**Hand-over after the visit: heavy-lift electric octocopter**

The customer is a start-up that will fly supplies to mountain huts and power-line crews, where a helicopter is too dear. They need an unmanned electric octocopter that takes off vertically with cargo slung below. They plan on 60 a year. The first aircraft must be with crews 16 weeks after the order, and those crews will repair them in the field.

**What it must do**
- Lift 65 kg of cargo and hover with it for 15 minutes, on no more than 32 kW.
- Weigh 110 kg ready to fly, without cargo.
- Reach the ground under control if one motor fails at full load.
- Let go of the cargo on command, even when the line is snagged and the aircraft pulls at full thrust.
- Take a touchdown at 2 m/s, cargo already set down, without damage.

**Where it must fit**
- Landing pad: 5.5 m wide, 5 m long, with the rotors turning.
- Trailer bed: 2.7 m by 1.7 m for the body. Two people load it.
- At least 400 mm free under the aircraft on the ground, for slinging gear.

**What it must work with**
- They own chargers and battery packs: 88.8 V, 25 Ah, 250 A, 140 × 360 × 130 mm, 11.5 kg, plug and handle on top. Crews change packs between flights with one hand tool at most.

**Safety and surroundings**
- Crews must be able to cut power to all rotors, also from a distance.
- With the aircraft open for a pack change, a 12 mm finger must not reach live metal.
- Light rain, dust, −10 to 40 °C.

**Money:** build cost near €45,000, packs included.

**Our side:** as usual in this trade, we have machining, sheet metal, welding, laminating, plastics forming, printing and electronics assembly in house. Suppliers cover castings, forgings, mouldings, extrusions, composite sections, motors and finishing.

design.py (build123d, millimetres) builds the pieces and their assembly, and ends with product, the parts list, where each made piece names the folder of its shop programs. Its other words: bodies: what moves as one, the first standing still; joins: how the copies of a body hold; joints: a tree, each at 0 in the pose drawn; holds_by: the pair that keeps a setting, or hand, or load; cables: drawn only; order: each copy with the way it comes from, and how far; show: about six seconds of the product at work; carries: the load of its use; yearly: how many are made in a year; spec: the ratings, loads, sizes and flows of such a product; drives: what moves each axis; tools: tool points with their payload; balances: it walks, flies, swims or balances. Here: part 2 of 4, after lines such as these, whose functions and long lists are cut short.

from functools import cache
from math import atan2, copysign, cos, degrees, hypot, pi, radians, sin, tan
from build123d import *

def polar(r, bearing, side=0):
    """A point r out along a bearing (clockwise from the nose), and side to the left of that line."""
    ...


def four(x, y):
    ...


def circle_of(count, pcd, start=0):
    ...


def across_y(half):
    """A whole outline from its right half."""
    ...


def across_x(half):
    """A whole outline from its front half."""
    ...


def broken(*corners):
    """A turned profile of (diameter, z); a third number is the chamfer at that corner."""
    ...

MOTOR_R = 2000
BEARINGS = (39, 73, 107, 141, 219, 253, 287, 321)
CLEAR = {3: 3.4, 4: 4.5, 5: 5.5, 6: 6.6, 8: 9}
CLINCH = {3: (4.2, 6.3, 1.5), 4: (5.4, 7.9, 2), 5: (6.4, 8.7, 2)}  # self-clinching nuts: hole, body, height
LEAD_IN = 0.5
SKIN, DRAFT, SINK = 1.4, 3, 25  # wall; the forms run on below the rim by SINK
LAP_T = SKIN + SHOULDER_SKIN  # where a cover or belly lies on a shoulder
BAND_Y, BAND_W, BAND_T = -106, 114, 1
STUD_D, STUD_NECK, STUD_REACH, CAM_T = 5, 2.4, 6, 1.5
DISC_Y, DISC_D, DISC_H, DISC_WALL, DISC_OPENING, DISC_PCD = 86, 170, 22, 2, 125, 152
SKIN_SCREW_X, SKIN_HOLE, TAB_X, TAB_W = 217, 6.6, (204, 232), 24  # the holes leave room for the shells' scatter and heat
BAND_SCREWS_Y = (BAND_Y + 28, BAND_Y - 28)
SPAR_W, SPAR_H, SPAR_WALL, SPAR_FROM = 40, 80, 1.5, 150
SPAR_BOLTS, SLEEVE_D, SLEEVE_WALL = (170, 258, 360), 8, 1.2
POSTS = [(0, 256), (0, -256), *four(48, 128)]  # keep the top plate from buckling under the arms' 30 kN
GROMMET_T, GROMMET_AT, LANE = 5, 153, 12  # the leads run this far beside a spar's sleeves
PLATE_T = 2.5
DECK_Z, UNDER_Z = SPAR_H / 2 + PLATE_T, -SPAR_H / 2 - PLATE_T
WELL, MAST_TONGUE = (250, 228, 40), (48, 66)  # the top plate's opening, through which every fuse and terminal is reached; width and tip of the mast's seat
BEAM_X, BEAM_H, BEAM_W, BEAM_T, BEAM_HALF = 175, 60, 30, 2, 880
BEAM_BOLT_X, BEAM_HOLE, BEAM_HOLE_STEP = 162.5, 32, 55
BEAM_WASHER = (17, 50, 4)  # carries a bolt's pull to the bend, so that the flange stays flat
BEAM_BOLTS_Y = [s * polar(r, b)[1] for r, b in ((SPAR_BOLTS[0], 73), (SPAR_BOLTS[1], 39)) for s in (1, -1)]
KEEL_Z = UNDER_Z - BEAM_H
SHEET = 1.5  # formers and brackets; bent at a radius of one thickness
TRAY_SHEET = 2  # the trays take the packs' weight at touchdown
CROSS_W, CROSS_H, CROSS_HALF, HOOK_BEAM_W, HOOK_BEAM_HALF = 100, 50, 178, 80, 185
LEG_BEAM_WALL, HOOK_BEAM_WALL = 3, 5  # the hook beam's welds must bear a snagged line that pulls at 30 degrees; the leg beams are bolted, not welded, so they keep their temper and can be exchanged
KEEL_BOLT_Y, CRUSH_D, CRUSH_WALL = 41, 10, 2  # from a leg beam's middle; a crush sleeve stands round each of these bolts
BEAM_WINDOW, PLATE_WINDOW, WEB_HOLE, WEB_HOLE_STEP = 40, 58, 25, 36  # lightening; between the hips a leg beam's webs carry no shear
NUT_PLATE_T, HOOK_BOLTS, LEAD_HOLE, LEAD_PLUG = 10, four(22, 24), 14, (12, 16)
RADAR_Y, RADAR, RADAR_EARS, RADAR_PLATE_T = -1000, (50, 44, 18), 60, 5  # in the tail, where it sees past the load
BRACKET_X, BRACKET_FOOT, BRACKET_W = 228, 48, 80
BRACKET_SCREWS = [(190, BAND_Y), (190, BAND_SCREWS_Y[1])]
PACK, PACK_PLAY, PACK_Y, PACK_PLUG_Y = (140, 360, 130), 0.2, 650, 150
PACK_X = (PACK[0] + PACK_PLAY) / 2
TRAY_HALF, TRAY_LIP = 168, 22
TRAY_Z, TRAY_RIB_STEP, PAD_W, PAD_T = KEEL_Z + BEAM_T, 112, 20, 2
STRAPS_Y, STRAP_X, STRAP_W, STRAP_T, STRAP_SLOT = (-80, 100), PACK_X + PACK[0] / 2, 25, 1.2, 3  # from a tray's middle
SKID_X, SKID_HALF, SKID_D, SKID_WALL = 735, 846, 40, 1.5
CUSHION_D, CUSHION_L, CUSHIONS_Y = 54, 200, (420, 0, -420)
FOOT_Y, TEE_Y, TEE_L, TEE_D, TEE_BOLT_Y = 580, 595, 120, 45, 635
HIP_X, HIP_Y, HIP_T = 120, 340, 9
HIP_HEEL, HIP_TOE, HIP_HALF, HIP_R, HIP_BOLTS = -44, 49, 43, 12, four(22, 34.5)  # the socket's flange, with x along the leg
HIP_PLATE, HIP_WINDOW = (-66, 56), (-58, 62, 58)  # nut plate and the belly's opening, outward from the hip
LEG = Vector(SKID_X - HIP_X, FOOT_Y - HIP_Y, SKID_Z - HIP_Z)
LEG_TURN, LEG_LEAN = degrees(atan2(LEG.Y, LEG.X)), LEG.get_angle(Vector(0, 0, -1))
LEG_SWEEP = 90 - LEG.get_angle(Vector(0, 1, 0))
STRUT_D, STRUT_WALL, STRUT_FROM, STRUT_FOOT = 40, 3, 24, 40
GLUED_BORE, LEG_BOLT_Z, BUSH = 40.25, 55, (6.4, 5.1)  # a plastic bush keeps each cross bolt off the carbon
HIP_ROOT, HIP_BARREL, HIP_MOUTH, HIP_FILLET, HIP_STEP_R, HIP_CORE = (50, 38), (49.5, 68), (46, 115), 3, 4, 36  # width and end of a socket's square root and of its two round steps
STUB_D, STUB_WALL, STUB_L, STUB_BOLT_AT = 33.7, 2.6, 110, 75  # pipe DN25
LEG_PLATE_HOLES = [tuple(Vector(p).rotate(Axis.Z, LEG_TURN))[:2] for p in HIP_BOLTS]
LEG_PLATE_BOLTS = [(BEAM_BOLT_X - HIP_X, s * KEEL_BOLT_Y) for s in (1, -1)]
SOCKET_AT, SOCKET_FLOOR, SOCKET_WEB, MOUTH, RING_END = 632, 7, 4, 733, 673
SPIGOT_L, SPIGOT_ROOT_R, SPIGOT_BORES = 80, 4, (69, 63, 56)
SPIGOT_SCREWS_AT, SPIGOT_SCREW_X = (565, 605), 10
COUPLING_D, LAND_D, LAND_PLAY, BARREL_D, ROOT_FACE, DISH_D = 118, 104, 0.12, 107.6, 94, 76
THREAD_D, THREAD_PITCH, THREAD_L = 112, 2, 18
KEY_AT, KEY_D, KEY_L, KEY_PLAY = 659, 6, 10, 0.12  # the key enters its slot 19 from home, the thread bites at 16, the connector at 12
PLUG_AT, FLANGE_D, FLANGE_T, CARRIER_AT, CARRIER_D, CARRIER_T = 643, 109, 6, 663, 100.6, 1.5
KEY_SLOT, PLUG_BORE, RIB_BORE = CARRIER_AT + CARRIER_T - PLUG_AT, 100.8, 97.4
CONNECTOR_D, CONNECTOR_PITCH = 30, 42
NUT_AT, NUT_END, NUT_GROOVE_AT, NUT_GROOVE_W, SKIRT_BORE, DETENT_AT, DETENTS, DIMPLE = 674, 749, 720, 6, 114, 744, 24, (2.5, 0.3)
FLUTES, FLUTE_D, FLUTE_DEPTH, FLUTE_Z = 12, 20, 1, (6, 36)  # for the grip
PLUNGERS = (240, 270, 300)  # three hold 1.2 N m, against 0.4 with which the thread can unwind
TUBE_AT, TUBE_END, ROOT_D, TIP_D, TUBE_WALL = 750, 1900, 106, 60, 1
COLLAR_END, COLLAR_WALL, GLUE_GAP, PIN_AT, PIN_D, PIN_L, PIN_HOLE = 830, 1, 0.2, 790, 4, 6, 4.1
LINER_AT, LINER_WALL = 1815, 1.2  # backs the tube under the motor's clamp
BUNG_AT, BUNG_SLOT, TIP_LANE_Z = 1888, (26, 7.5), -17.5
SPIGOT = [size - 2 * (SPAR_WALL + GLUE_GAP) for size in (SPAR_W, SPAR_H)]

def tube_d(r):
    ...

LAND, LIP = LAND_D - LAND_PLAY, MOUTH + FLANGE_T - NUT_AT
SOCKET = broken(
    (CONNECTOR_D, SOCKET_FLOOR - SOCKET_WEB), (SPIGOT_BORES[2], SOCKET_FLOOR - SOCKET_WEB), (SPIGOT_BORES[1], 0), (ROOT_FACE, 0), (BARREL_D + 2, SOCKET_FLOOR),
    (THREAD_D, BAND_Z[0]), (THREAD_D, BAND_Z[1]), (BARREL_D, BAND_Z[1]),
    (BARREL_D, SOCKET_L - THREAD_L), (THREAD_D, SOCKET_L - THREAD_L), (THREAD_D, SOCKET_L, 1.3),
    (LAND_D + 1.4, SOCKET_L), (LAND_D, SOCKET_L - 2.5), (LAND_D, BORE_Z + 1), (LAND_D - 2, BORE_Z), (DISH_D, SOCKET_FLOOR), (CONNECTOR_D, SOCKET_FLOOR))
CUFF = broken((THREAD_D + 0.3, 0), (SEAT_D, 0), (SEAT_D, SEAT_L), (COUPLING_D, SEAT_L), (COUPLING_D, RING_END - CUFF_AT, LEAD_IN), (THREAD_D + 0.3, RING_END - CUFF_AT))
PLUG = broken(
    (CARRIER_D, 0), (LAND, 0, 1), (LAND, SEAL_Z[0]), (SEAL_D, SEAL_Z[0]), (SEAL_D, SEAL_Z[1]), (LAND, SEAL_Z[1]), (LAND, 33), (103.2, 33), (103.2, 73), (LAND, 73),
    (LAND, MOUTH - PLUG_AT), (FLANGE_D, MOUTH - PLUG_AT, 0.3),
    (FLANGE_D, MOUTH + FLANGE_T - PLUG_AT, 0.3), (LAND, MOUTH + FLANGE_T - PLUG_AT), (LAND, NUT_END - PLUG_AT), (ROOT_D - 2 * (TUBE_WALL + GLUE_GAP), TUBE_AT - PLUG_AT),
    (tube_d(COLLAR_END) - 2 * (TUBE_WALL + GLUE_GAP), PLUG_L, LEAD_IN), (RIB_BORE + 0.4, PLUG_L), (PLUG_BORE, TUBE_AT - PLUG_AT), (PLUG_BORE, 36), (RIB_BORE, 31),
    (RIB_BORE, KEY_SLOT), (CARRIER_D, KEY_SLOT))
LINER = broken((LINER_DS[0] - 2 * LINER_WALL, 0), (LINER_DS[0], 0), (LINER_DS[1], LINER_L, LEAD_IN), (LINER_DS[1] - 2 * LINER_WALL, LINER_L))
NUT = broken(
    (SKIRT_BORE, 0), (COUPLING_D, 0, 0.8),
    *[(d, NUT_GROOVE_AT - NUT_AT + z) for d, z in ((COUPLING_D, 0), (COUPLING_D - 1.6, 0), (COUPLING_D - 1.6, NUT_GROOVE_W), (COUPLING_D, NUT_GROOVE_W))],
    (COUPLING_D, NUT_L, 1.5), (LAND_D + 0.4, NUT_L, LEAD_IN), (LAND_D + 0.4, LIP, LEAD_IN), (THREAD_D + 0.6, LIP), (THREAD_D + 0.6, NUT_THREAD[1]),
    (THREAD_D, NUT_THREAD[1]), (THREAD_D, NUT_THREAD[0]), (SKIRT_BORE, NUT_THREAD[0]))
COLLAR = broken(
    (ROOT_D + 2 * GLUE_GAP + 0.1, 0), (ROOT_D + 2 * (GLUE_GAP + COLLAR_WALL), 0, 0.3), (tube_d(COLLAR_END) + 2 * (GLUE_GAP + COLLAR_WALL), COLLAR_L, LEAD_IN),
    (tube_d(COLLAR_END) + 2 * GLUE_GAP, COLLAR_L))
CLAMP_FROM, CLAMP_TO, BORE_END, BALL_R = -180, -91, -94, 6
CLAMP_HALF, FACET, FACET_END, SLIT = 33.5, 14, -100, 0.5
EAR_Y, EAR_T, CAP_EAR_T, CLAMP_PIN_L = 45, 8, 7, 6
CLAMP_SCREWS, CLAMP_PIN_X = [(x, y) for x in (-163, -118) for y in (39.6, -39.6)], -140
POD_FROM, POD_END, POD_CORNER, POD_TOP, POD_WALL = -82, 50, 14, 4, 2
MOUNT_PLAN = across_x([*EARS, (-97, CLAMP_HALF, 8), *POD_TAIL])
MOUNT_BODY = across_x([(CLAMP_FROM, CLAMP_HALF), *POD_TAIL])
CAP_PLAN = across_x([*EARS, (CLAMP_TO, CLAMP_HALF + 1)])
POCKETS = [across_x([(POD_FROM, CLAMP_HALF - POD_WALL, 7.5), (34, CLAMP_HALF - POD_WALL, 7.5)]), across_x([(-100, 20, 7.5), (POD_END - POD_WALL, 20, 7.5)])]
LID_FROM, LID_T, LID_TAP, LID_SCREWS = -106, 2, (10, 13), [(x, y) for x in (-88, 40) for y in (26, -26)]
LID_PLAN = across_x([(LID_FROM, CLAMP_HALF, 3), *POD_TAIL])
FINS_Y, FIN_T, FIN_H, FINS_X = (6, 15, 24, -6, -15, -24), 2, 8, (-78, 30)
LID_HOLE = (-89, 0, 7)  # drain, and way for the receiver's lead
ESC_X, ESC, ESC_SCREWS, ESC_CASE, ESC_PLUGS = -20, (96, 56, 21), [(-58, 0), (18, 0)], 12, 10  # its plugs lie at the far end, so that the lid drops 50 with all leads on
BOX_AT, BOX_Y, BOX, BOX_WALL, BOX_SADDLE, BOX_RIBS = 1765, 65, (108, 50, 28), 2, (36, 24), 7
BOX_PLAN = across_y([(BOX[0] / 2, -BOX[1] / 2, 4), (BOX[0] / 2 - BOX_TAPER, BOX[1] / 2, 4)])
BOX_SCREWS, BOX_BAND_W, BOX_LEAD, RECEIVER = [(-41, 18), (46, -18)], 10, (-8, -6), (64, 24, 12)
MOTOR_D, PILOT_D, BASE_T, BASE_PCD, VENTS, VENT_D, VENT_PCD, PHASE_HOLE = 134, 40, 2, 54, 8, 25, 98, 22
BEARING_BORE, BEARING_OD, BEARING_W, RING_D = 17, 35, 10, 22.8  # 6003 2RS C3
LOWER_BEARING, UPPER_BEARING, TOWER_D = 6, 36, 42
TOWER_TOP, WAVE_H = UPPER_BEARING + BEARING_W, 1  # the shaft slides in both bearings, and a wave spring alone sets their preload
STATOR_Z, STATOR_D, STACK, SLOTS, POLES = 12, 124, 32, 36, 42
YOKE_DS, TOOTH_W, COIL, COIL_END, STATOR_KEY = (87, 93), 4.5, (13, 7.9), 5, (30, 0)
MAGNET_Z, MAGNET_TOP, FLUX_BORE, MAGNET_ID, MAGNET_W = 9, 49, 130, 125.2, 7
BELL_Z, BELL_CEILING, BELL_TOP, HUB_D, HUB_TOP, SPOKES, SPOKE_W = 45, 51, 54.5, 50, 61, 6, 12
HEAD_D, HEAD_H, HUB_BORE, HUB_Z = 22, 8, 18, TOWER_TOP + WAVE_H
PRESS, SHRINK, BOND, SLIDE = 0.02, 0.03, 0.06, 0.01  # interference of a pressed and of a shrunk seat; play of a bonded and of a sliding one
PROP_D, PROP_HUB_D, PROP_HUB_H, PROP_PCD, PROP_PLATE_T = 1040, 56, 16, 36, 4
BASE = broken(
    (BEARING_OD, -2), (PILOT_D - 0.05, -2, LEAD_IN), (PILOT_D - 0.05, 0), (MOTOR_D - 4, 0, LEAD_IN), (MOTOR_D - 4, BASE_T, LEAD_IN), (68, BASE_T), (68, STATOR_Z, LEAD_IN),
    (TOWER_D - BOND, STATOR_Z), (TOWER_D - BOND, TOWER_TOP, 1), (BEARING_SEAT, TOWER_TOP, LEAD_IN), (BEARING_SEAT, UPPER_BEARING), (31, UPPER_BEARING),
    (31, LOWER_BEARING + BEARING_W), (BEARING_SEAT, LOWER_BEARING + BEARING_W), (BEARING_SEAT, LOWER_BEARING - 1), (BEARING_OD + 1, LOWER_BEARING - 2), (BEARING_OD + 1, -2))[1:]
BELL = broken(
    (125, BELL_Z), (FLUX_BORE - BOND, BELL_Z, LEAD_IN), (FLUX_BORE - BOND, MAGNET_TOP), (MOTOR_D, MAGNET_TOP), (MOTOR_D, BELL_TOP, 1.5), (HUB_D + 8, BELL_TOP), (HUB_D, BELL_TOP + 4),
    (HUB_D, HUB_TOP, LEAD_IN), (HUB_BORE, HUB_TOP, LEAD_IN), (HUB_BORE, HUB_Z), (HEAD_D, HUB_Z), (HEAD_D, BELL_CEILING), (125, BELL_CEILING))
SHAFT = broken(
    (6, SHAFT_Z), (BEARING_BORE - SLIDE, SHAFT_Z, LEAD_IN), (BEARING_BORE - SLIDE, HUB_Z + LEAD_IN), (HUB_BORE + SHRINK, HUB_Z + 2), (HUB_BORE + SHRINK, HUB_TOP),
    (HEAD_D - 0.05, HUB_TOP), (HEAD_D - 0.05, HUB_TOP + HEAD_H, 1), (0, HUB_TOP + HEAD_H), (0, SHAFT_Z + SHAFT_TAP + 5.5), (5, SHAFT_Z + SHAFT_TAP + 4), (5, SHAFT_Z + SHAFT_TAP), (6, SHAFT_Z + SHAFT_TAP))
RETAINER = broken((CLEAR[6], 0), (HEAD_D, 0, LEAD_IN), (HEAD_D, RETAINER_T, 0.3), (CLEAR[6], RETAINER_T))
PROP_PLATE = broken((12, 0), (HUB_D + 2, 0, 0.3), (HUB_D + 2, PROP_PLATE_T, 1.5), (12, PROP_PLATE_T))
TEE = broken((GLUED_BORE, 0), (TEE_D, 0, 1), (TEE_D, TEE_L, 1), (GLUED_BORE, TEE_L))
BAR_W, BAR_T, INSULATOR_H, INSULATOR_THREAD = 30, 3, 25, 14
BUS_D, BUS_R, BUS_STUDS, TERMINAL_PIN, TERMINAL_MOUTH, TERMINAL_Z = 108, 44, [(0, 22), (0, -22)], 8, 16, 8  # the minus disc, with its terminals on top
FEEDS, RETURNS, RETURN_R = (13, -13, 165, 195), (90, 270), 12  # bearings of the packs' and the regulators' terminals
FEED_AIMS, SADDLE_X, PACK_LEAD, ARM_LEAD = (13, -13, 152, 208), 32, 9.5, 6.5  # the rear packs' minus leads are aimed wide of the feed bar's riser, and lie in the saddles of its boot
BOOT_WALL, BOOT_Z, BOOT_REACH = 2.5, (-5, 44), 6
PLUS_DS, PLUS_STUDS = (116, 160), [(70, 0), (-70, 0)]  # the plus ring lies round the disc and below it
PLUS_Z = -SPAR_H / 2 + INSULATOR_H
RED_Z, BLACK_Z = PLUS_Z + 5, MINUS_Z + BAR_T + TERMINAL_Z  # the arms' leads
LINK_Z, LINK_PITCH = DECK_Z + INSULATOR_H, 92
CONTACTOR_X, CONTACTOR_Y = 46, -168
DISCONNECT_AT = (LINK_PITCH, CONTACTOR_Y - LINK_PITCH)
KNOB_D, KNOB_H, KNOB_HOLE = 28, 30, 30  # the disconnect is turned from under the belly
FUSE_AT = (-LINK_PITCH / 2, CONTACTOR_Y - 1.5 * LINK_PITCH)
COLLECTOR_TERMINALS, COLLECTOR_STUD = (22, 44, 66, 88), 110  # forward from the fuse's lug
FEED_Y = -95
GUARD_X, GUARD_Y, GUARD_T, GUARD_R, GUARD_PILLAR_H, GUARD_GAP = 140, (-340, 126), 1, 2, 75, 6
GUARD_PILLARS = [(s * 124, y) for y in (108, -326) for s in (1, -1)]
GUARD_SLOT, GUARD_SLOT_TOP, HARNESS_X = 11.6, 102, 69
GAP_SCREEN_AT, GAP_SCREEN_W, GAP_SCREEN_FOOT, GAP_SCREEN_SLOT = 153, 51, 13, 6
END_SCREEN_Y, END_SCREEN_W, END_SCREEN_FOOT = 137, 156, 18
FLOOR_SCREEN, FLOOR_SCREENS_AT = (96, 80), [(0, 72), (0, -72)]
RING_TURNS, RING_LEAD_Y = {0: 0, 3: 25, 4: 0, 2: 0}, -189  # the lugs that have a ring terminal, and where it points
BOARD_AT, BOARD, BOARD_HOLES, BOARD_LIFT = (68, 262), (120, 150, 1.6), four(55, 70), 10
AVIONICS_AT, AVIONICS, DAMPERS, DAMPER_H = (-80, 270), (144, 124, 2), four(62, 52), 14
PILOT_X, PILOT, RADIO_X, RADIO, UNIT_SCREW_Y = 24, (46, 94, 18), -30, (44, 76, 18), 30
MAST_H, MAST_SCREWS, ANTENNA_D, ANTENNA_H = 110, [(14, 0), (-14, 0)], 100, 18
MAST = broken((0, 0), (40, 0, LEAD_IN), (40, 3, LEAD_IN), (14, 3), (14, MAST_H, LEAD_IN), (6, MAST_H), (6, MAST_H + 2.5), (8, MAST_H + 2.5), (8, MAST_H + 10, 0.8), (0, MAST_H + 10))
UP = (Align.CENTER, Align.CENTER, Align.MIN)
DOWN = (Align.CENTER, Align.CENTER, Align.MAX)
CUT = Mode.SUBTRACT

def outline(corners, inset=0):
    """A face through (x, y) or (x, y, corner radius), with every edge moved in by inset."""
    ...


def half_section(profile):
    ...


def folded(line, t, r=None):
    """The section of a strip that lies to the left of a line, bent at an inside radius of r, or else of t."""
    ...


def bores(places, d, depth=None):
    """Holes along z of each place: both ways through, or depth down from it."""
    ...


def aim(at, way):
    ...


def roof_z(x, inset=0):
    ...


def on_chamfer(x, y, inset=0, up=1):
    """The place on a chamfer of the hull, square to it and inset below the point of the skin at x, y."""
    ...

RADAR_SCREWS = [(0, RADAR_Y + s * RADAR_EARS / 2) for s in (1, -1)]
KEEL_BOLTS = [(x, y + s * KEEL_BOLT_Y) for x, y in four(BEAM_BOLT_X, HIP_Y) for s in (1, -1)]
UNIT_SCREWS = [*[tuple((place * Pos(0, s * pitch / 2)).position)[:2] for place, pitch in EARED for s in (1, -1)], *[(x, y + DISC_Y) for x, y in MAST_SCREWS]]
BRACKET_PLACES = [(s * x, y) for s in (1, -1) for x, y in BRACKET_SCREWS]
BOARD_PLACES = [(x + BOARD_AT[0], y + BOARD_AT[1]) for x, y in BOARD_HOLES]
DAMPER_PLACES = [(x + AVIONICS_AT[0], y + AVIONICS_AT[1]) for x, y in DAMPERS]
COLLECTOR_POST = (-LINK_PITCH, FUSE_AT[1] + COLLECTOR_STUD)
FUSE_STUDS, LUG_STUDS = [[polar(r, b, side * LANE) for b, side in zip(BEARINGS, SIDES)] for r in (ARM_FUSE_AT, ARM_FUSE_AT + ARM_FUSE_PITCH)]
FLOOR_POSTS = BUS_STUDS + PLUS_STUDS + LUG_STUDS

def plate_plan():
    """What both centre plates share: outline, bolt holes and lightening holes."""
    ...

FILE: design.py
def make_top_plate():
    (x, y, r), (tongue, tip) = (WELL[0] / 2, WELL[1] / 2, WELL[2]), MAST_TONGUE
    with BuildPart() as plate:
        with BuildSketch():
            add(plate_plan())
            add(outline(across_y([(tongue / 2, tip, 15), (tongue / 2, y, 10), (x, y, r), (x, -y, r)])), mode=CUT)
            with Locations(BOARD_AT, AVIONICS_AT):
                RectangleRounded(96, 104, 25, mode=CUT)
            with Locations(DISCONNECT_AT):
                Circle(KNOB_HOLE / 2, mode=CUT)
            with Locations(COLLECTOR_POST):
                Circle(CLEAR[6] / 2, mode=CUT)
        extrude(amount=PLATE_T)
        add(bores(UNIT_SCREWS + BRACKET_PLACES + GUARD_PILLARS, CLINCH[4][0]) + bores(BOARD_PLACES + DAMPER_PLACES, CLINCH[3][0]), mode=CUT)
    return plate.part


def make_bottom_plate():
    with BuildPart() as plate:
        with BuildSketch():
            add(plate_plan())
            with Locations(polar(245, 56), polar(245, -56)):
                Circle(42, mode=CUT)
            with Locations((178, -268), (-178, -268), (178, 268), (-178, 268)):
                Circle(24, mode=CUT)
            with Locations((0, 180), (0, -180)):
                RectangleRounded(130, 80, 25, mode=CUT)
            with Locations(*four(78, 275)):
                RectangleRounded(100, 80, 25, mode=CUT)
            with Locations((0, 72), (0, -72)):
                RectangleRounded(86, 70, 25, mode=CUT)
            with Locations(*FLOOR_POSTS):
                Circle(CLEAR[6] / 2, mode=CUT)
        extrude(amount=PLATE_T)
        add(bores(BRACKET_PLACES, CLINCH[4][0]), mode=CUT)
    return plate.part


def box_section(w, h, wall):
    return Plane.YZ * (outline([(*p, wall) for p in four(w / 2, h / 2)]) - outline(four(w / 2 - wall, h / 2 - wall)))


def make_spar():
    with BuildPart() as spar:
        extrude(Pos(SPAR_FROM, 0) * box_section(SPAR_W, SPAR_H, SPAR_WALL), amount=SOCKET_AT - SPIGOT_ROOT_R - SPAR_FROM, dir=(1, 0, 0))
        add(bores([(r, 0) for r in SPAR_BOLTS], SLEEVE_D + 0.1) + bores([(r, s * SPIGOT_SCREW_X) for r in SPIGOT_SCREWS_AT for s in (1, -1)], CLEAR[5]), mode=CUT)
    return spar.part


def make_spar_grommet():
    """Foam, pushed into the spar's mouth; each lead slips in from the side."""
    with BuildPart() as grommet:
        with BuildSketch():
            Rectangle(SPAR_W - 2 * SPAR_WALL + 1, SPAR_H - 2 * SPAR_WALL + 1)
            for x, y, d in ((LANE, RED_Z, ARM_LEAD + 1), (-LANE, BLACK_Z, ARM_LEAD + 1), (LANE, BLACK_Z, 4)):
                with Locations((2 * x, y)):
                    SlotCenterToCenter(2 * LANE, d, mode=CUT)
        extrude(amount=GROMMET_T)
    return grommet.part


def spacer_tube(d, wall, length):
    with BuildPart() as sleeve:
        Cylinder(d / 2, length, align=UP)
        Hole(d / 2 - wall)
    return sleeve.part


def make_bolt_sleeve():
    return spacer_tube(SLEEVE_D, SLEEVE_WALL, SPAR_H)


CRUSH_L = CROSS_H - 2 * LEG_BEAM_WALL - NUT_PLATE_T - 0.1


def make_crush_sleeve():
    """Stands on a leg's nut plate and props the beam's top wall under the keel."""
    return spacer_tube(CRUSH_D, CRUSH_WALL, CRUSH_L)


def make_beam():
    """The right one; the left is the same, turned end for end."""
    inner = BEAM_X - BEAM_W
    with BuildPart() as beam:
        extrude(Plane.XZ * folded([(inner, KEEL_Z), (BEAM_X, KEEL_Z), (BEAM_X, UNDER_Z), (inner, UNDER_Z)], BEAM_T), amount=BEAM_HALF, both=True)
        add(bores([(BEAM_BOLT_X, y, UNDER_Z) for y in BEAM_BOLTS_Y] + [(x, y, TRAY_Z) for x, y in KEEL_BOLTS if x > 0], CLEAR[5], 5), mode=CUT)
        with BuildSketch(Plane.YZ.offset(BEAM_X)):
            with Locations((0, UNDER_Z - BEAM_H / 2)), GridLocations(BEAM_HOLE_STEP, 0, 31, 1):
                Circle(BEAM_HOLE / 2)
        extrude(amount=-BEAM_T, mode=CUT)
    return beam.part


def make_beam_washer():
    with BuildPart() as washer:
        with BuildSketch():
            RectangleRounded(*BEAM_WASHER[:2], 3)
            Circle(CLEAR[5] / 2, mode=CUT)
        extrude(amount=BEAM_WASHER[2])
    return washer.part


def former(inset):
    """A bulkhead that stands in XZ on y = 0, with four tabs toward -y for the skin, inset below its outside."""
    root = [Vector(on_chamfer(x, 0, inset + 2 * SHEET).position) for x in TAB_X]
    notch = BEAM_X - BEAM_W - 0.2
    side = [(root[0].X, root[0].Z), (root[1].X, root[1].Z), (root[1].X, UNDER_Z + 0.1, 3), (notch, UNDER_Z + 0.1), (notch, KEEL_Z - 0.1), (root[1].X, KEEL_Z - 0.1, 3), (root[1].X, -root[1].Z), (root[0].X, -root[0].Z)]
    tab = folded([(0, -2 * SHEET - 4), (0, 0), (-TAB_W, 0)], SHEET)
    with BuildPart() as frame:
        with BuildSketch(Plane.XZ):
            add(outline(across_y(side)))
            add(outline(across_y([(122, 118, 25), (122, -118, 25)])), mode=CUT)
            for s in (1, -1):
                add(outline([(s * 142, 118, 12), (s * 208, 100, 12), (s * 208, -22, 12), (s * 142, -22, 12)]), mode=CUT)
        extrude(amount=SHEET)
        for sx, up in four(1, 1):
            a, b = [on_chamfer(sx * x, 0, inset, up) for x in TAB_X]
            along = Plane(a.position, x_dir=(0, 1, 0), z_dir=Vector(0, 1, 0).cross(a.z_axis.direction))
            extrude(along * tab, amount=(b.position - a.position).length, dir=b.position - a.position)
            add(bores([on_chamfer(sx * SKIN_SCREW_X, -TAB_W / 2 - 2, inset, up)], CLINCH[5][0], SHEET), mode=CUT)
    return frame.part


def make_inner_former():
    return former(LAP_T)


def make_end_former():
    return former(SKIN)


def make_band_bracket():
    """Carries the middle of a shoulder and the ends of two covers."""
    line = [(BRACKET_X - BRACKET_FOOT, DECK_Z), (BRACKET_X, DECK_Z), (BRACKET_X, roof_z(BRACKET_X, LAP_T)), (TAB_X[0], roof_z(TAB_X[0], LAP_T))]
    with BuildPart() as bracket:
        extrude(Plane.XZ * folded(line, SHEET), amount=BRACKET_W / 2, both=True)
        add(bores([on_chamfer(SKIN_SCREW_X, y - BAND_Y, LAP_T) for y in BAND_SCREWS_Y], CLINCH[5][0], SHEET), mode=CUT)
        add(bores([(BRACKET_SCREWS[0][0], y - BAND_Y, DECK_Z + SHEET) for y in (BAND_Y, *BAND_SCREWS_Y)], CLEAR[4], SHEET), mode=CUT)
        add(bores([aim((BRACKET_X, 0, 84), (1, 0, 0))], 46, SHEET), mode=CUT)
    return bracket.part


LEG_BEAM_HOLES = [(s * (HIP_X + x), y) for s in (1, -1) for x, y in LEG_PLATE_HOLES]
LEG_BEAM_BOLTS, LEG_BEAM_WINDOWS = four(BEAM_BOLT_X, KEEL_BOLT_Y), [(HIP_X, 0), (-HIP_X, 0)]
LEG_BEAM_WEB, HOOK_BEAM_WEB = [[aim((k * WEB_HOLE_STEP, w / 2, 0), (0, 1, 0)) for k in range(-n, n + 1)] for w, n in ((CROSS_W, 1), (HOOK_BEAM_W, 4))]


def make_leg_beam():
    with BuildPart() as beam:
        extrude(box_section(CROSS_W, CROSS_H, LEG_BEAM_WALL), amount=CROSS_HALF, both=True)
        add(bores(LEG_BEAM_HOLES, CLEAR[8], CROSS_H) + bores(LEG_BEAM_BOLTS, CLEAR[5]) + bores(LEG_BEAM_WINDOWS, BEAM_WINDOW) + bores(LEG_BEAM_WEB, WEB_HOLE), mode=CUT)
    return beam.part


def make_hook_beam():
    """Open at both ends and welded by its top, so its wall alone keeps it square when the load swings fore and aft."""
    with BuildPart() as beam:
        extrude(box_section(HOOK_BEAM_W, CROSS_H, HOOK_BEAM_WALL), amount=HOOK_BEAM_HALF, both=True)
        add(bores(HOOK_BOLTS, CLEAR[8], CROSS_H) + bores([(0, 0)], LEAD_HOLE) + bores(HOOK_BEAM_WEB, WEB_HOLE), mode=CUT)
    return beam.part


def nut_plate(long, wide, window, holes, d=8, t=NUT_PLATE_T):
    with BuildPart() as plate:
        with BuildSketch():
            RectangleRounded(long, wide, 8)
            Circle(window / 2, mode=CUT)
        extrude(amount=t)
        add(bores(holes, d), mode=CUT)
    return plate.part


def make_leg_nut_plate():
    """Fills the beam from wall to wall, so that the hip's moment enters at the corners, over a long lever."""
    (inner, outer), half = HIP_PLATE, CROSS_W / 2 - LEG_BEAM_WALL - GLUE_GAP
    with BuildPart() as plate:
        with BuildSketch():
            add(outline([(*p, 3) for p in across_x([(inner, half), (outer, half)])]))
            Circle(PLATE_WINDOW / 2, mode=CUT)
            add(outline([(*p, 8) for p in across_x([(inner - 20, half - 13), (inner + 22, half - 13)])]), mode=CUT)
        extrude(amount=NUT_PLATE_T)
        add(bores(LEG_PLATE_HOLES, 8) + bores(LEG_PLATE_BOLTS, CLEAR[5]), mode=CUT)
    return plate.part


def make_hook_nut_plate():
    return nut_plate(64, HOOK_BEAM_W - 2 * HOOK_BEAM_WALL - 1, 40, HOOK_BOLTS)


def make_radar_nut_plate():
    return nut_plate(30, RADAR_EARS + 16, LEAD_HOLE + 2, [(0, y - RADAR_Y) for _, y in RADAR_SCREWS], 4, RADAR_PLATE_T)


def make_battery_tray():
    end = PACK[1] / 2 + 2 * TRAY_SHEET + PACK_PLAY
    with BuildPart() as tray:
        extrude(Plane.YZ * folded([(-end, TRAY_LIP), (-end, 0), (end, 0), (end, TRAY_LIP)], TRAY_SHEET), amount=TRAY_HALF, both=True)
        with BuildSketch():
            with GridLocations(2 * PACK_X, TRAY_RIB_STEP, 2, 3):
                RectangleRounded(108, TRAY_RIB_STEP - PAD_W - 2, 20)
            with Locations(*[(s * (STRAP_X + STRAP_SLOT / 2), y) for s in (1, -1) for y in STRAPS_Y]):
                SlotCenterToCenter(STRAP_W, STRAP_SLOT, rotation=90)
        extrude(amount=TRAY_SHEET, mode=CUT)
    return tray.part


def make_battery_pad():
    with BuildPart() as pad:
        Box(2 * STRAP_X - 10, PAD_W, PAD_T, align=UP)
    return pad.part


# ---- Landing gear
HIP_PLAN = [(*p, HIP_R) for p in across_x([(HIP_HEEL, HIP_HALF), (HIP_TOE, HIP_HALF)])]
HIP_FRAME = (Rot(0, 180 - LEG_LEAN, 0) * Rot(0, 0, 180)).inverse()  # the flange's underside, as its socket sees it
LEG_BOLT = aim((0, 0, LEG_BOLT_Z), (0, 1, 0))


def make_leg_socket():
    """In one piece with its flange; z is the strut's axis. The strut stops on the shoulder of its bore."""
    half, end = HIP_ROOT[0] / 2, HIP_MOUTH[1]
    tee = outline(across_y([(HIP_HALF, HIP_T), (HIP_HALF, 0), (half, 0, HIP_FILLET), (half, -end)]))
    body = Solid.extrude(Plane.YZ.offset(HIP_HEEL) * tee, (2 * end, 0, 0))
    behind = Solid.extrude(Pos(0, 0, HIP_T) * outline(HIP_PLAN), (0, 0, -HIP_T - 2)) + Solid.make_box(3 * end, 2 * HIP_HALF, end, Plane((-end, -HIP_HALF, -end - 2)))
    steps = [Solid.revolve(Plane.XZ * outline([(d / 2, z, HIP_STEP_R), (end, z), (end, 2 * end), (d / 2, 2 * end)]), 360, Axis.Z) for d, z in ((HIP_BARREL[0], HIP_ROOT[1]), (HIP_MOUTH[0], HIP_BARREL[1]))]
    with BuildPart() as socket:
        add(HIP_FRAME * (body & behind))
        split(bisect_by=Plane.YZ.offset(-half))
        split(bisect_by=Plane.XY.offset(end), keep=Keep.BOTTOM)
        add(steps, mode=CUT)
        revolve(half_section([(0, -end), (HIP_CORE, -end), (HIP_CORE, STRUT_FROM), (GLUED_BORE, STRUT_FROM), (GLUED_BORE, end - LEAD_IN), (GLUED_BORE + 2 * LEAD_IN, end), (0, end)]), Axis.Z, mode=CUT)
        add(bores([HIP_FRAME * Pos(*p, HIP_T) for p in HIP_BOLTS], CLEAR[8], HIP_T + 1) + bores([LEG_BOLT], CLEAR[6]), mode=CUT)
    return socket.part


def strut_bolt(hand):
    """The socket's level cross bolt, as the strut sees it."""
    twist = degrees(atan2(sin(radians(LEG_TURN)) * cos(radians(LEG_LEAN)), cos(radians(LEG_TURN))))
    return Pos(LEG.length - LEG_BOLT_Z, 0, 0) * Rot(hand * twist, 0, 0)


STUB_BOLT = aim((STUB_BOLT_AT, 0, 0), (0, 1, 0))


def strut(hand):
    """Along x from the skid's axis, which lies in XZ."""
    with BuildPart() as tube:
        with BuildSketch(Plane.YZ.offset(STRUT_FOOT)):
            Circle(STRUT_D / 2)
            Circle(STRUT_D / 2 - STRUT_WALL, mode=CUT)
        extrude(amount=LEG.length - STRUT_FROM - STRUT_FOOT)
        add(bores([STUB_BOLT, strut_bolt(hand)], CLEAR[6]), mode=CUT)
    return tube.part


def make_tee_stub():
    """Coped to the tee; the strut is bonded and bolted over it."""
    with BuildPart() as stub:
        with BuildSketch(Plane.YZ):
            Circle(STUB_D / 2)
            Circle(STUB_D / 2 - STUB_WALL, mode=CUT)
        extrude(amount=STUB_L)
        add(bores([Rot(0, -LEG_SWEEP, 0)], TEE_D) + bores([STUB_BOLT], CLEAR[6]), mode=CUT)
    return stub.part


def make_strut_a():
    """Front right and rear left."""
    return strut(1)


def make_strut_b():
    return strut(-1)


def make_tee():
    with BuildPart() as tee:
        revolve(half_section(TEE), Axis.Z)
        add(bores([aim((0, 0, TEE_L / 2 + TEE_BOLT_Y - TEE_Y), (1, 0, 0))], CLEAR[6]), mode=CUT)
    return tee.part


def make_skid():
    with BuildPart() as skid:
        with BuildSketch(Plane.XZ):
            Circle(SKID_D / 2)
            Circle(SKID_D / 2 - SKID_WALL, mode=CUT)
        extrude(amount=SKID_HALF, both=True)
        add(bores([aim((0, s * TEE_BOLT_Y, 0), (1, 0, 0)) for s in (1, -1)], CLEAR[6]), mode=CUT)
    return skid.part


def make_skid_cushion():
    with BuildPart() as cushion:
        Cylinder(CUSHION_D / 2, CUSHION_L)
        Hole(SKID_D / 2)
    return cushion.part


# ---- Arms. Turned pieces lie along z from their inner end; their x is the arm's left.
CONNECTOR_SCREWS = [(0, CONNECTOR_PITCH / 2), (0, -CONNECTOR_PITCH / 2)]


def radial(z, d, turn=0):
    """The place on a diameter d at z, looking outward."""
    return Rot(0, 0, turn) * aim((d / 2, 0, z), (1, 0, 0))


KEY_PLACE = radial(KEY_AT - SOCKET_AT, THREAD_D, 270)
SPIGOT_SCREWS = [aim((sx * SPIGOT_SCREW_X, sy * SPIGOT[1] / 2, r - SOCKET_AT), (0, sy, 0)) for r in SPIGOT_SCREWS_AT for sx, sy in four(1, 1)]
SPIGOT_PLAN = [(*p, 1) for p in four(SPIGOT[0] / 2, SPIGOT[1] / 2)]
SPIGOT_HOLLOW = [(SPIGOT_BORES[0], -SPIGOT_L), *SOCKET[2::-1]]


def make_socket():
    with BuildPart() as socket:
        revolve(half_section([(0, 0), *SOCKET[3:-1], (0, SOCKET_FLOOR)]), Axis.Z)
        extrude(outline(SPIGOT_PLAN), amount=SPIGOT_L, dir=(0, 0, -1))
        fillet([e for e in socket.edges().filter_by_position(Axis.Z, -0.01, 0.01) if e.length < SPAR_H], SPIGOT_ROOT_R)
        revolve(half_section([(0, -SPIGOT_L), *SPIGOT_HOLLOW, SOCKET[-1], (0, SOCKET_FLOOR)]), Axis.Z, mode=CUT)
        add(bores([KEY_PLACE], KEY_D - PRESS, KEY_L) + bores(SPIGOT_SCREWS, 5, 12), mode=CUT)
        add(bores([(*p, SOCKET_FLOOR) for p in CONNECTOR_SCREWS], 3, SOCKET_WEB), mode=CUT)
    return socket.part


def make_cuff():
    """The black ring at a finger's end; both shells of the shoulder are bonded to its seat."""
    with BuildPart() as cuff:
        revolve(half_section(CUFF), Axis.Z)
    return cuff.part


def make_plug():
    d, depth = DIMPLE
    dimple = Solid.revolve(half_section([(0, -depth - 0.3 * d), (d, -depth), (d, 1), (0, 1)]), 360, Axis.Z)
    with BuildPart() as plug:
        revolve(half_section(PLUG), Axis.Z)
        with Locations((0, -LAND / 2, 0)):
            Box(KEY_D + KEY_PLAY, 12, KEY_SLOT, align=UP, mode=CUT)
        add(bores([radial(PIN_AT - PLUG_AT, COUPLING_D, turn) for turn in (0, 180)], PIN_HOLE, 15), mode=CUT)
        add([radial(DETENT_AT - PLUG_AT, LAND, k * 360 / DETENTS) * dimple for k in range(DETENTS)], mode=CUT)
    return plug.part


def make_connector_carrier():
    """Shuts the connector's sealed room off from the tube; its tab clocks it in the key's slot."""
    with BuildPart() as carrier:
        with BuildSketch():
            Circle(CARRIER_D / 2 - 0.15)
            Circle(CONNECTOR_D / 2 + 0.1, mode=CUT)
            with Locations((0, 3.4 - LAND / 2)):
                RectangleRounded(KEY_D - 0.2, 6, 0.5)
        extrude(amount=CARRIER_T)
        add(bores(CONNECTOR_SCREWS, CLINCH[3][0]), mode=CUT)
    return carrier.part


def make_lock_nut():
    with BuildPart() as nut:
        revolve(half_section(NUT), Axis.Z)
        with Locations((0, 0, FLUTE_Z[0])), PolarLocations((COUPLING_D + FLUTE_D) / 2 - FLUTE_DEPTH, FLUTES, 180 / FLUTES):
            Cylinder(FLUTE_D / 2, FLUTE_Z[1] - FLUTE_Z[0], align=UP, mode=CUT)
        add(bores([radial(DETENT_AT - NUT_AT, COUPLING_D + 2, turn) for turn in PLUNGERS], 4, 12), mode=CUT)
    return nut.part


def make_collar():
    with BuildPart() as collar:
        revolve(half_section(COLLAR), Axis.Z)
        add(bores([radial(PIN_AT - TUBE_AT, COUPLING_D, turn) for turn in (0, 180)], PIN_HOLE, 15), mode=CUT)
    return collar.part


TUBE_PINS = [radial(PIN_AT - TUBE_AT, tube_d(PIN_AT), 0), radial(PIN_AT - TUBE_AT, tube_d(PIN_AT), 180), radial(MOTOR_R + CLAMP_PIN_X - TUBE_AT, tube_d(MOTOR_R + CLAMP_PIN_X), 90)]


def make_arm_tube():
    length = TUBE_END - TUBE_AT
    with BuildPart() as tube:
        revolve(half_section([(ROOT_D, 0), (TIP_D, length), (TIP_D - 2 * TUBE_WALL, length), (ROOT_D - 2 * TUBE_WALL, 0)]), Axis.Z)
        add(bores([p * Pos(0, 0, 2) for p in TUBE_PINS], PIN_HOLE, 5), mode=CUT)
    return tube.part


LINER_PIN = radial(MOTOR_R + CLAMP_PIN_X - LINER_AT, tube_d(MOTOR_R + CLAMP_PIN_X), 90)


def make_tube_liner():
    with BuildPart() as liner:
        revolve(half_section(LINER), Axis.Z)
        add(bores([LINER_PIN], PIN_HOLE, 6), mode=CUT)
    return liner.part


def make_tube_bung():
    """Foam; holds the leads off the tube's edge."""
    with BuildPart() as bung:
        with BuildSketch():
            Circle(TIP_D / 2 - LINER_WALL)
            with Locations((0, TIP_LANE_Z)):
                SlotOverall(*BUNG_SLOT, mode=CUT)
        extrude(amount=GROMMET_T)
    return bung.part


def clamp_bore():
    """The tube's taper, with the round end that a ball mill leaves."""
    start = CLAMP_FROM - 1
    return Solid.revolve(outline([(start, 0), (start, tube_d(MOTOR_R + start) / 2), (BORE_END, tube_d(MOTOR_R + BORE_END) / 2, BALL_R), (BORE_END, 0)]), 360, Axis.X)

def facets(up, end):
    """Cutters for the clamp's two 45 degree faces, which run out at x = end."""
    middle = (CLAMP_HALF + FACET) / 2
    side = outline([(CLAMP_FROM - 1, 0), (end, 0, BALL_R), (end, 20), (CLAMP_FROM - 1, 20)])
    cutters = []
    for s in (1, -1):
        plane = Plane((0, s * middle, up * middle), x_dir=(1, 0, 0), z_dir=Vector(1, 0, 0).cross(Vector(0, s, up)))
        cutters.append(Solid.extrude(plane.offset(-17) * side, plane.z_dir * 34))
    return cutters


def make_motor_mount():
    with BuildPart() as mount:
        extrude(outline(MOUNT_PLAN), amount=EAR_T, dir=(0, 0, -1))
        extrude(outline(MOUNT_BODY), amount=CLAMP_HALF, dir=(0, 0, -1))
        add([clamp_bore(), *facets(-1, FACET_END)], mode=CUT)
        for pocket in POCKETS:
            extrude(Pos(0, 0, -POD_TOP) * outline(pocket), amount=CLAMP_HALF, dir=(0, 0, -1), mode=CUT)
        add(bores([(0, 0)], PILOT_D) + bores([(-VENT_PCD / 2, 0)], PHASE_HOLE) + bores(circle_of(4, BASE_PCD, 45), CLEAR[6]) + bores(CLAMP_SCREWS, 5), mode=CUT)
        with Locations(*[aim((*p, -CLAMP_HALF), (0, 0, -1)) for p in LID_SCREWS]):
            CounterBoreHole(1.65, 2, *LID_TAP)
    return mount.part


def make_clamp_cap():
    with BuildPart() as cap:
        extrude(Pos(0, 0, SLIT) * outline(CAP_PLAN), amount=CAP_EAR_T, dir=(0, 0, 1))
        extrude(Pos(0, 0, SLIT) * outline(across_x([(CLAMP_FROM, CLAMP_HALF), (CLAMP_TO, CLAMP_HALF)])), amount=CLAMP_HALF - SLIT, dir=(0, 0, 1))
        add([clamp_bore(), *facets(1, CLAMP_TO + 2 * BALL_R)], mode=CUT)
        add(bores(CLAMP_SCREWS, CLEAR[5]) + bores([(CLAMP_PIN_X, 0)], PIN_D - PRESS), mode=CUT)
    return cap.part


def make_controller_lid():
    with BuildPart() as lid:
        extrude(outline(LID_PLAN), amount=LID_T, dir=(0, 0, -1))
        with Locations(*[(sum(FINS_X) / 2, y, -LID_T) for y in FINS_Y]):
            Box(FINS_X[1] - FINS_X[0], FIN_T, FIN_H, align=DOWN)
        add(bores(LID_SCREWS, CLEAR[4]) + bores(ESC_SCREWS, CLEAR[3]) + bores([LID_HOLE[:2]], LID_HOLE[2]), mode=CUT)
    return lid.part


def tube_stub(grow=0):
    """The arm tube as the receiver box sees it."""
    ends = [tube_d(BOX_AT + x) / 2 + grow for x in (-60, 60)]
    return Solid.make_cone(*ends, 120, Plane((-60, -BOX_Y, 0), z_dir=(1, 0, 0)))


BAND_SEAT_Y = tube_d(BOX_AT) / 2 + 3 - BOX_Y


def make_arm_box():
    long, wide, high = BOX
    with BuildPart() as box:
        with BuildSketch(Plane.XY.offset(-high / 2)):
            add(outline(BOX_PLAN))
        extrude(amount=high)
        with Locations((0, -wide / 2, -high / 2)):  # saddle
            Box(BOX_SADDLE[0], 30, BOX_SADDLE[1] + 2, align=UP)
        add(tube_stub(), mode=CUT)
        with Locations((0, (BAND_SEAT_Y - wide / 2) / 2)):
            Box(BOX_BAND_W + 1, -wide / 2 - BAND_SEAT_Y, high, mode=CUT)
        with BuildSketch(Plane.XY.offset(BOX_WALL - high / 2)):
            add(outline(BOX_PLAN, BOX_WALL))
            with Locations(*BOX_SCREWS):
                Circle(5.5, mode=CUT)
        extrude(amount=high, mode=CUT)
        add(bores([(*p, high / 2) for p in BOX_SCREWS], 2.3, 10) + bores([aim((s * long / 2, *BOX_LEAD), (s, 0, 0)) for s in (1, -1)], 5, 8), mode=CUT)
    return box.part


def make_arm_box_lid():
    with BuildPart() as lid:
        with BuildSketch():
            add(outline(BOX_PLAN))
        extrude(amount=BOX_WALL)
        with Locations((0, 0, BOX_WALL)), GridLocations(11, 0, BOX_RIBS, 1):
            Box(3, BOX[1] - 6, 3, align=UP)
        add(bores(BOX_SCREWS, CLEAR[3]), mode=CUT)
    return lid.part


# ---- Motors
def make_motor_base():
    with BuildPart() as base:
        revolve(half_section(BASE), Axis.Z)
        add(bores(circle_of(4, BASE_PCD, 45), 6) + bores(circle_of(VENTS, VENT_PCD), VENT_D) + bores([STATOR_KEY], 3 - PRESS), mode=CUT)
    return base.part


def bell_window():
    """One of the windows between the bell's spokes, about +x."""
    with BuildSketch(mode=Mode.PRIVATE) as window:
        Circle(60)
        Circle(HUB_D / 2 + 7, mode=CUT)
        apex = SPOKE_W / 2 / sin(pi / SPOKES)
        Polygon((apex, 0), (apex + 70, -70 * tan(pi / SPOKES)), (apex + 70, 70 * tan(pi / SPOKES)), align=None, mode=Mode.INTERSECT)
        fillet(window.vertices().filter_by(lambda v: abs(v.Y) > 1), 5)
    return window.sketch.face()


def make_bell():
    window = bell_window()
    with BuildPart() as bell:
        revolve(half_section(BELL), Axis.Z)
        extrude([Pos(0, 0, BELL_CEILING) * Rot(0, 0, k * 360 / SPOKES) * window for k in range(SPOKES)], amount=10, dir=(0, 0, 1), mode=CUT)
        add(bores(circle_of(4, PROP_PCD, 45), 6), mode=CUT)
    return bell.part


def turned(profile):
    with BuildPart() as piece:
        revolve(half_section(profile), Axis.Z)
    return piece.part


def make_shaft():
    return turned(SHAFT)


def make_retainer():
    return turned(RETAINER)


def make_propeller_plate():
    with BuildPart() as plate:
        revolve(half_section(PROP_PLATE), Axis.Z)
        add(bores(circle_of(4, PROP_PCD, 45), CLEAR[6]), mode=CUT)
    return plate.part


# ---- Power and avionics
TERMINAL_HOLES = [polar(BUS_R, b) for b in BEARINGS + FEEDS] + [polar(RETURN_R, b) for b in RETURNS]
LUGS = [(x, CONTACTOR_Y - k * LINK_PITCH) for x, k in ((CONTACTOR_X, -0.5), (-CONTACTOR_X, -0.5), (-CONTACTOR_X, 0.5), (CONTACTOR_X, 0.5), (LINK_PITCH, 0.5), (LINK_PITCH, 1.5), (0, 1.5), (-LINK_PITCH, 1.5))]


def make_bus_disc():
    with BuildPart() as disc:
        with BuildSketch():
            Circle(BUS_D / 2)
            with Locations(*BUS_STUDS):
                Circle(CLEAR[6] / 2, mode=CUT)
        extrude(amount=BAR_T)
        add(bores(TERMINAL_HOLES, TERMINAL_PIN), mode=CUT)
    return disc.part


def make_feed_bar():
    """In one piece from both contactors down to the ring that carries the eight arm fuses."""
    lug = LUGS[0][1]
    line = [(lug, LINK_Z), (FEED_Y - BAR_T, LINK_Z), (FEED_Y - BAR_T, PLUS_Z), (-sum(PLUS_DS) / 4, PLUS_Z)]
    with BuildPart() as bar:
        extrude(Plane.YZ * folded(line, BAR_T), amount=BAR_W / 2, both=True)
        with BuildSketch(Plane.XY.offset(LINK_Z)):
            with Locations((0, lug - 3)):
                RectangleRounded(2 * CONTACTOR_X + 22, BAR_W - 4, 6)
        with BuildSketch(Plane.XY.offset(PLUS_Z)):
            Circle(PLUS_DS[1] / 2)
            Circle(PLUS_DS[0] / 2, mode=CUT)
        extrude(amount=BAR_T)
        add(bores(LUGS[:2], CLEAR[8]) + bores(PLUS_STUDS, CLEAR[6]) + bores(FUSE_STUDS, 6), mode=CUT)
    return bar.part


def make_riser_boot():
    """Covers the back and both edges of the feed bar's riser, and holds the rear packs' minus leads off it."""
    back, half, bore = FEED_Y - BAR_T, BAR_W / 2 + GLUE_GAP, PACK_LEAD + 0.4
    with BuildPart() as boot:
        with BuildSketch(Plane.XY.offset(BOOT_Z[0])):
            add(outline(across_y([(half + BOOT_WALL, back - BOOT_WALL), (half + BOOT_WALL, FEED_Y + BOOT_REACH), (half, FEED_Y + BOOT_REACH), (half, back)])))
        extrude(amount=BOOT_Z[1] - BOOT_Z[0])
        with BuildSketch(Plane.XZ.offset(BOOT_WALL - back)):
            with Locations((0, BLACK_Z)):
                SlotCenterToCenter(2 * SADDLE_X, bore + 2 * BOOT_WALL)
                Rectangle(2 * half, 2 * bore, mode=CUT)
            with Locations((SADDLE_X, BLACK_Z), (-SADDLE_X, BLACK_Z)):
                Circle(bore / 2, mode=CUT)
                Rectangle(PACK_LEAD - 2, bore, align=(Align.CENTER, Align.MIN), mode=CUT)
        extrude(amount=-BOOT_WALL - BOOT_REACH)
    return boot.part


def flat_bar(holes):
    """Along x, through holes of (x, diameter)."""
    (first, _), (last, _) = holes[0], holes[-1]
    with BuildPart() as bar:
        with BuildSketch():
            with Locations(((first + last) / 2, 0)):
                SlotCenterToCenter(last - first, BAR_W)
        extrude(amount=BAR_T)
        add([hole for x, d in holes for hole in bores([(x, 0)], d)], mode=CUT)
    return bar.part


def make_link_bar():
    return flat_bar([(0, CLEAR[8]), (LINK_PITCH, CLEAR[8])])


def make_contactor_bar():
    return flat_bar([(x, CLEAR[8]) for x, _ in LUGS[2:5]])


def make_collector_bar():
    return flat_bar([(0, CLEAR[8]), *[(x, TERMINAL_PIN) for x in COLLECTOR_TERMINALS], (COLLECTOR_STUD, CLEAR[6])])


GUARD_Z = DECK_Z + GUARD_PILLAR_H
GUARD_SLOTS = [*[(-GUARD_X, FUSE_AT[1] + y) for y in COLLECTOR_TERMINALS], *[(GUARD_X, y) for y in (LUGS[0][1], RING_LEAD_Y, LUGS[4][1])], *[(s * HARNESS_X, GUARD_Y[1]) for s in (1, -1)]]


def make_power_guard():
    """Roof and four skirts over all bare copper: it keeps off hands, tools and drips. Its slots are open below, so it lifts off its leads."""
    (rear, front), rim, short = GUARD_Y, DECK_Z + GUARD_GAP, GUARD_R + 2
    arch_of = lambda a, b: folded([(a, rim), (a, GUARD_Z), (b, GUARD_Z), (b, rim)], GUARD_T, GUARD_R)
    with BuildPart() as guard:
        extrude(Plane.XZ.offset(short - front) * arch_of(-GUARD_X, GUARD_X), amount=front - rear - 2 * short, dir=(0, -1, 0))
        extrude(Plane.YZ * arch_of(rear, front), amount=GUARD_X - short, both=True)
        with Locations(*[Pos(x, y, rim) * Rot(90, 90 * (abs(x) == GUARD_X), 0) for x, y in GUARD_SLOTS]):
            add(Solid.extrude(Pos(0, 0, -5) * outline(across_y([(GUARD_SLOT / 2, -1), (GUARD_SLOT / 2, GUARD_SLOT_TOP - rim, 5)])), (0, 0, 10)), mode=CUT)
        add(bores(GUARD_PILLARS, CLEAR[4]) + bores([(0, DISC_Y)], 16), mode=CUT)
    return guard.part


def make_gap_screen():
    """Stands between the inner ends of two spars, with its foot outward; the slot is for a regulator's lead."""
    with BuildPart() as screen:
        extrude(Plane.XZ * folded([(0, SPAR_H - GLUE_GAP), (0, 0), (GAP_SCREEN_FOOT, 0)], GUARD_T, GUARD_R), amount=GAP_SCREEN_W / 2, both=True)
        with Locations((0, 0, SPAR_H / 2 + BLACK_Z - 3)):
            Box(10, GAP_SCREEN_SLOT, SPAR_H, align=UP, mode=CUT)
    return screen.part


def make_end_screen():
    """Closes the wide gap toward nose or tail; two posts stand in its foot, and two packs' minus leads lie in its slots."""
    with BuildPart() as screen:
        extrude(Plane.YZ * folded([(-END_SCREEN_FOOT, 0), (0, 0), (0, SPAR_H - GLUE_GAP)], GUARD_T, GUARD_R), amount=END_SCREEN_W / 2, both=True)
        with Locations(*[(s * SADDLE_X, 0, SPAR_H / 2 + BLACK_Z - 6) for s in (1, -1)]):
            Box(GUARD_SLOT, 10, SPAR_H, align=UP, mode=CUT)
        add(bores([(x, y - END_SCREEN_Y) for x, y in POSTS if x and y > 0], SLEEVE_D + 1), mode=CUT)
    return screen.part


def make_floor_screen():
    """Covers one of the bottom plate's windows below the bars."""
    with BuildPart() as screen:
        with BuildSketch():
            RectangleRounded(*FLOOR_SCREEN, 25)
        extrude(amount=GUARD_T)
    return screen.part


AVIONICS_SCREWS = [(x, s * UNIT_SCREW_Y) for x in (PILOT_X, RADIO_X) for s in (1, -1)]


def make_avionics_tray():
    with BuildPart() as tray:
        with BuildSketch():
            RectangleRounded(*AVIONICS[:2], 8)
            with Locations(*DAMPERS, *AVIONICS_SCREWS):
                Circle(CLEAR[3] / 2, mode=CUT)
        extrude(amount=AVIONICS[2])
    return tray.part


def make_hub_board():
    with BuildPart() as board:
        Box(*BOARD, align=UP)
        add(bores(BOARD_HOLES, 3.2), mode=CUT)
    return board.part


def make_antenna_mast():
    with BuildPart() as mast:
        revolve(half_section(MAST), Axis.Z)
        add(bores(MAST_SCREWS, CLEAR[4]), mode=CUT)
    return mast.part


# ---- Standard parts
CAP_SCREWS = {"Spar bolt": (5, 95), "Beam bolt": (5, 100), "Keel bolt": (5, 65), "Hook bolt": (8, 25), "Hip bolt": (8, 25), "Leg bolt": (5, 60), "Tee bolt": (5, 55), "Stub bolt": (5, 50), "Receptacle screw": (3, 8),
    "Connector screw": (3, 6), "Clamp screw": (5, 16), "Motor screw": (6, 16), "Propeller screw": (6, 30), "Insulator screw": (6, 12), "Lug screw": (8, 12),
    "Unit screw": (4, 8), "Radar screw": (4, 10), "Bracket screw": (4, 8)}
BUTTON_SCREWS = {"Pillar screw": (4, 8), "Hood screw": (4, 8), "Lid screw": (4, 10), "Controller screw": (3, 6), "Retainer screw": (6, 16),
    "Board screw": (3, 6), "Tray screw": (3, 6), "Avionics screw": (3, 6), "Guard screw": (4, 8), "Spigot screw": (5, 8)}
CAP_HEADS = {3: (5.5, 2.5), 4: (7, 3), 5: (8.5, 4), 6: (10, 5), 8: (13, 6)}  # across, key
BUTTON_HEADS = {3: (5.7, 1.65, 2), 4: (7.6, 2.2, 2.5), 5: (9.5, 2.75, 3), 6: (10.5, 3.3, 4)}  # across, high, key


def screw(d, length, head, key):
    top = max(z for _, z in head)
    with BuildPart() as part:
        revolve(half_section(broken((0, -length), (d, -length, d / 10), (d, 0), *head, (0, top))), Axis.Z)
        with BuildSketch(Plane.XY.offset(top)):
            RegularPolygon(key / 2, 6, major_radius=False)
        extrude(amount=-0.55 * top, mode=CUT)
    return part.part


@cache
def make_cap_screw(d, length):
    across, key = CAP_HEADS[d]
    return screw(d, length, [(across, 0), (across, 0.9 * d), (0.9 * across, d)], key)


@cache
def make_button_screw(d, length):
    across, high, key = BUTTON_HEADS[d]
    return screw(d, length, [(across, 0), (across, 0.15 * high), (0.8 * across, 0.6 * high), (0.5 * across, high)], key)


SKIN_SCREW_L = 8


@cache
def make_flanged_screw():
    return screw(5, SKIN_SCREW_L, [(11.8, 0), (11.8, 1), (8.5, 1), (7.2, 2.1), (4.6, 2.75)], 3)


def make_stud(grip):
    """A quarter-turn stud as locked: the cross piece at its tip lies across the receptacle's slot."""
    cam = -grip - SHEET - STUD_REACH
    body = screw(STUD_D, grip + SHEET + STUD_REACH - CAM_T - 0.2, [(11.8, 0), (11.8, 1), (8.5, 1), (7.2, 2.1), (4.6, 2.75)], 3)
    with BuildPart() as stud:
        add(body)
        with Locations((0, 0, cam)):
            Cylinder(STUD_NECK / 2, 2 * CAM_T, align=UP)
            Box(STUD_D - 0.6, STUD_NECK, 2, align=DOWN)
    return stud.part


def make_stud_receptacle():
    """Clinched into the hole of an M5 nut; the spring of its cam is left out."""
    hole, body, _ = CLINCH[5]
    bore = STUD_D + 0.3
    with BuildPart() as receptacle:
        revolve(half_section([(bore, -0.9), (hole, -0.9), (hole, 0), (body, 0), (body, STUD_REACH), (0, STUD_REACH), (0, STUD_REACH - CAM_T), (bore, STUD_REACH - CAM_T)]), Axis.Z)
        with Locations((0, 0, STUD_REACH)):
            Box(STUD_NECK + 0.2, STUD_D - 0.4, CAM_T, align=DOWN, mode=CUT)
    return receptacle.part


BUSHED = {"Leg": HIP_BARREL[0], "Tee": TEE_D, "Stub": STRUT_D}  # the diameter that each cross bolt spans


def make_bush(span):
    return turned([(BUSH[1], -span + 0.3), (BUSH[0], -span + 0.3), (BUSH[0], -0.3), (BUSH[1], -0.3)])


def make_fuse_stud():
    return turned(broken((0, 0), (6, 0), (6, 12, 0.6), (0, 12)))


def make_wave_spring():
    """As its envelope, at the fitted height."""
    return turned([(BEARING_BORE + 0.3, 0), (HEAD_D, 0), (HEAD_D, WAVE_H), (BEARING_BORE + 0.3, WAVE_H)])


def make_tapping_screw():
    return turned([(0, -9.5), (0.6, -9.5), (2.9, -7.2), (2.9, 0), (5.5, 0), (5.5, 1.4), (3.6, 2.4), (0, 2.4)])


def hex_nut(d, flats, high, collar=0):
    with BuildPart() as nut:
        with BuildSketch():
            RegularPolygon(flats / 2, 6, major_radius=False)
        extrude(amount=high)
        Cylinder(0.47 * flats, high + collar, align=UP)
        Hole(d / 2)
    return nut.part


@cache
def make_nylon_nut(d):
    return hex_nut(d, *{5: (8, 4.7, 1.5), 6: (10, 5.2, 1.8), 8: (13, 6.8, 2.4)}[d])


def make_clinch_nut(d):
    hole, body, high = CLINCH[d]
    return turned([(d, -0.9), (hole, -0.9), (hole, 0), (body, 0), (body, high), (d, high)])


def make_dowel(d, length):
    return turned(broken((0, 0), (d, 0, d / 10), (d, length, d / 10), (0, length)))


def make_o_ring():
    with BuildPart() as ring:
        Torus(51, 1)
    return ring.part


def raceway(play):
    return [(d + play, BEARING_W / 2 + z - copysign(play, z)) for d, z in ((RING_D, -2.2), (RING_D - 2.4, -1), (RING_D - 2.4, 1), (RING_D, 2.2))]


def make_inner_ring():
    return turned([(BEARING_BORE, 0), (RING_D, 0), *raceway(0), (RING_D, BEARING_W), (BEARING_BORE, BEARING_W)])


def make_outer_ring():
    """In one with its balls and seals."""
    return turned([(30, 0), (BEARING_OD, 0), (BEARING_OD, BEARING_W), (30, BEARING_W), (30, BEARING_W - 0.3), (RING_D + 0.04, BEARING_W - 0.3), *raceway(0.04)[::-1], (RING_D + 0.04, 0.3), (30, 0.3)])


# ---- Bought units, drawn by their outsides
def make_stator():
    """108 cm3 of laminations, 88 cm3 of coils at 60% copper, and an aluminium spider."""
    with BuildPart() as stator:
        with BuildSketch(Plane.XY.offset(STATOR_Z)):
            Circle(YOKE_DS[1] / 2)
            Circle(YOKE_DS[0] / 2, mode=CUT)
            with PolarLocations((STATOR_D + YOKE_DS[1]) / 4 - 0.2, SLOTS):
                Rectangle((STATOR_D - YOKE_DS[1]) / 2 + 0.3, TOOTH_W)
            Circle(TOWER_D / 2 + 2)
            with PolarLocations(TOWER_D / 2, SPOKES):
                Rectangle((YOKE_DS[0] - TOWER_D) / 2 + 1, 3, align=(Align.MIN, Align.CENTER))
            Circle(TOWER_D / 2, mode=CUT)
            with Locations(STATOR_KEY):
                Circle(3.5)
                Circle(1.55, mode=CUT)
        extrude(amount=STACK)
        with Locations((0, 0, STATOR_Z + STACK / 2)), PolarLocations((YOKE_DS[1] + COIL[0]) / 2 + 0.5, SLOTS):
            Box(*COIL, STACK + 2 * COIL_END)
    return stator.part


def make_magnet_ring():
    """The steel flux ring is the motor's outside."""
    with BuildPart() as ring:
        with BuildSketch(Plane.XY.offset(MAGNET_Z)):
            Circle(MOTOR_D / 2)
            Circle(FLUX_BORE / 2, mode=CUT)
        extrude(amount=MAGNET_TOP - MAGNET_Z)
        with Locations((0, 0, STATOR_Z + STACK / 2)), PolarLocations(MAGNET_ID / 2 + 1.5, POLES):
            Box(3, MAGNET_W, STACK)
    return ring.part
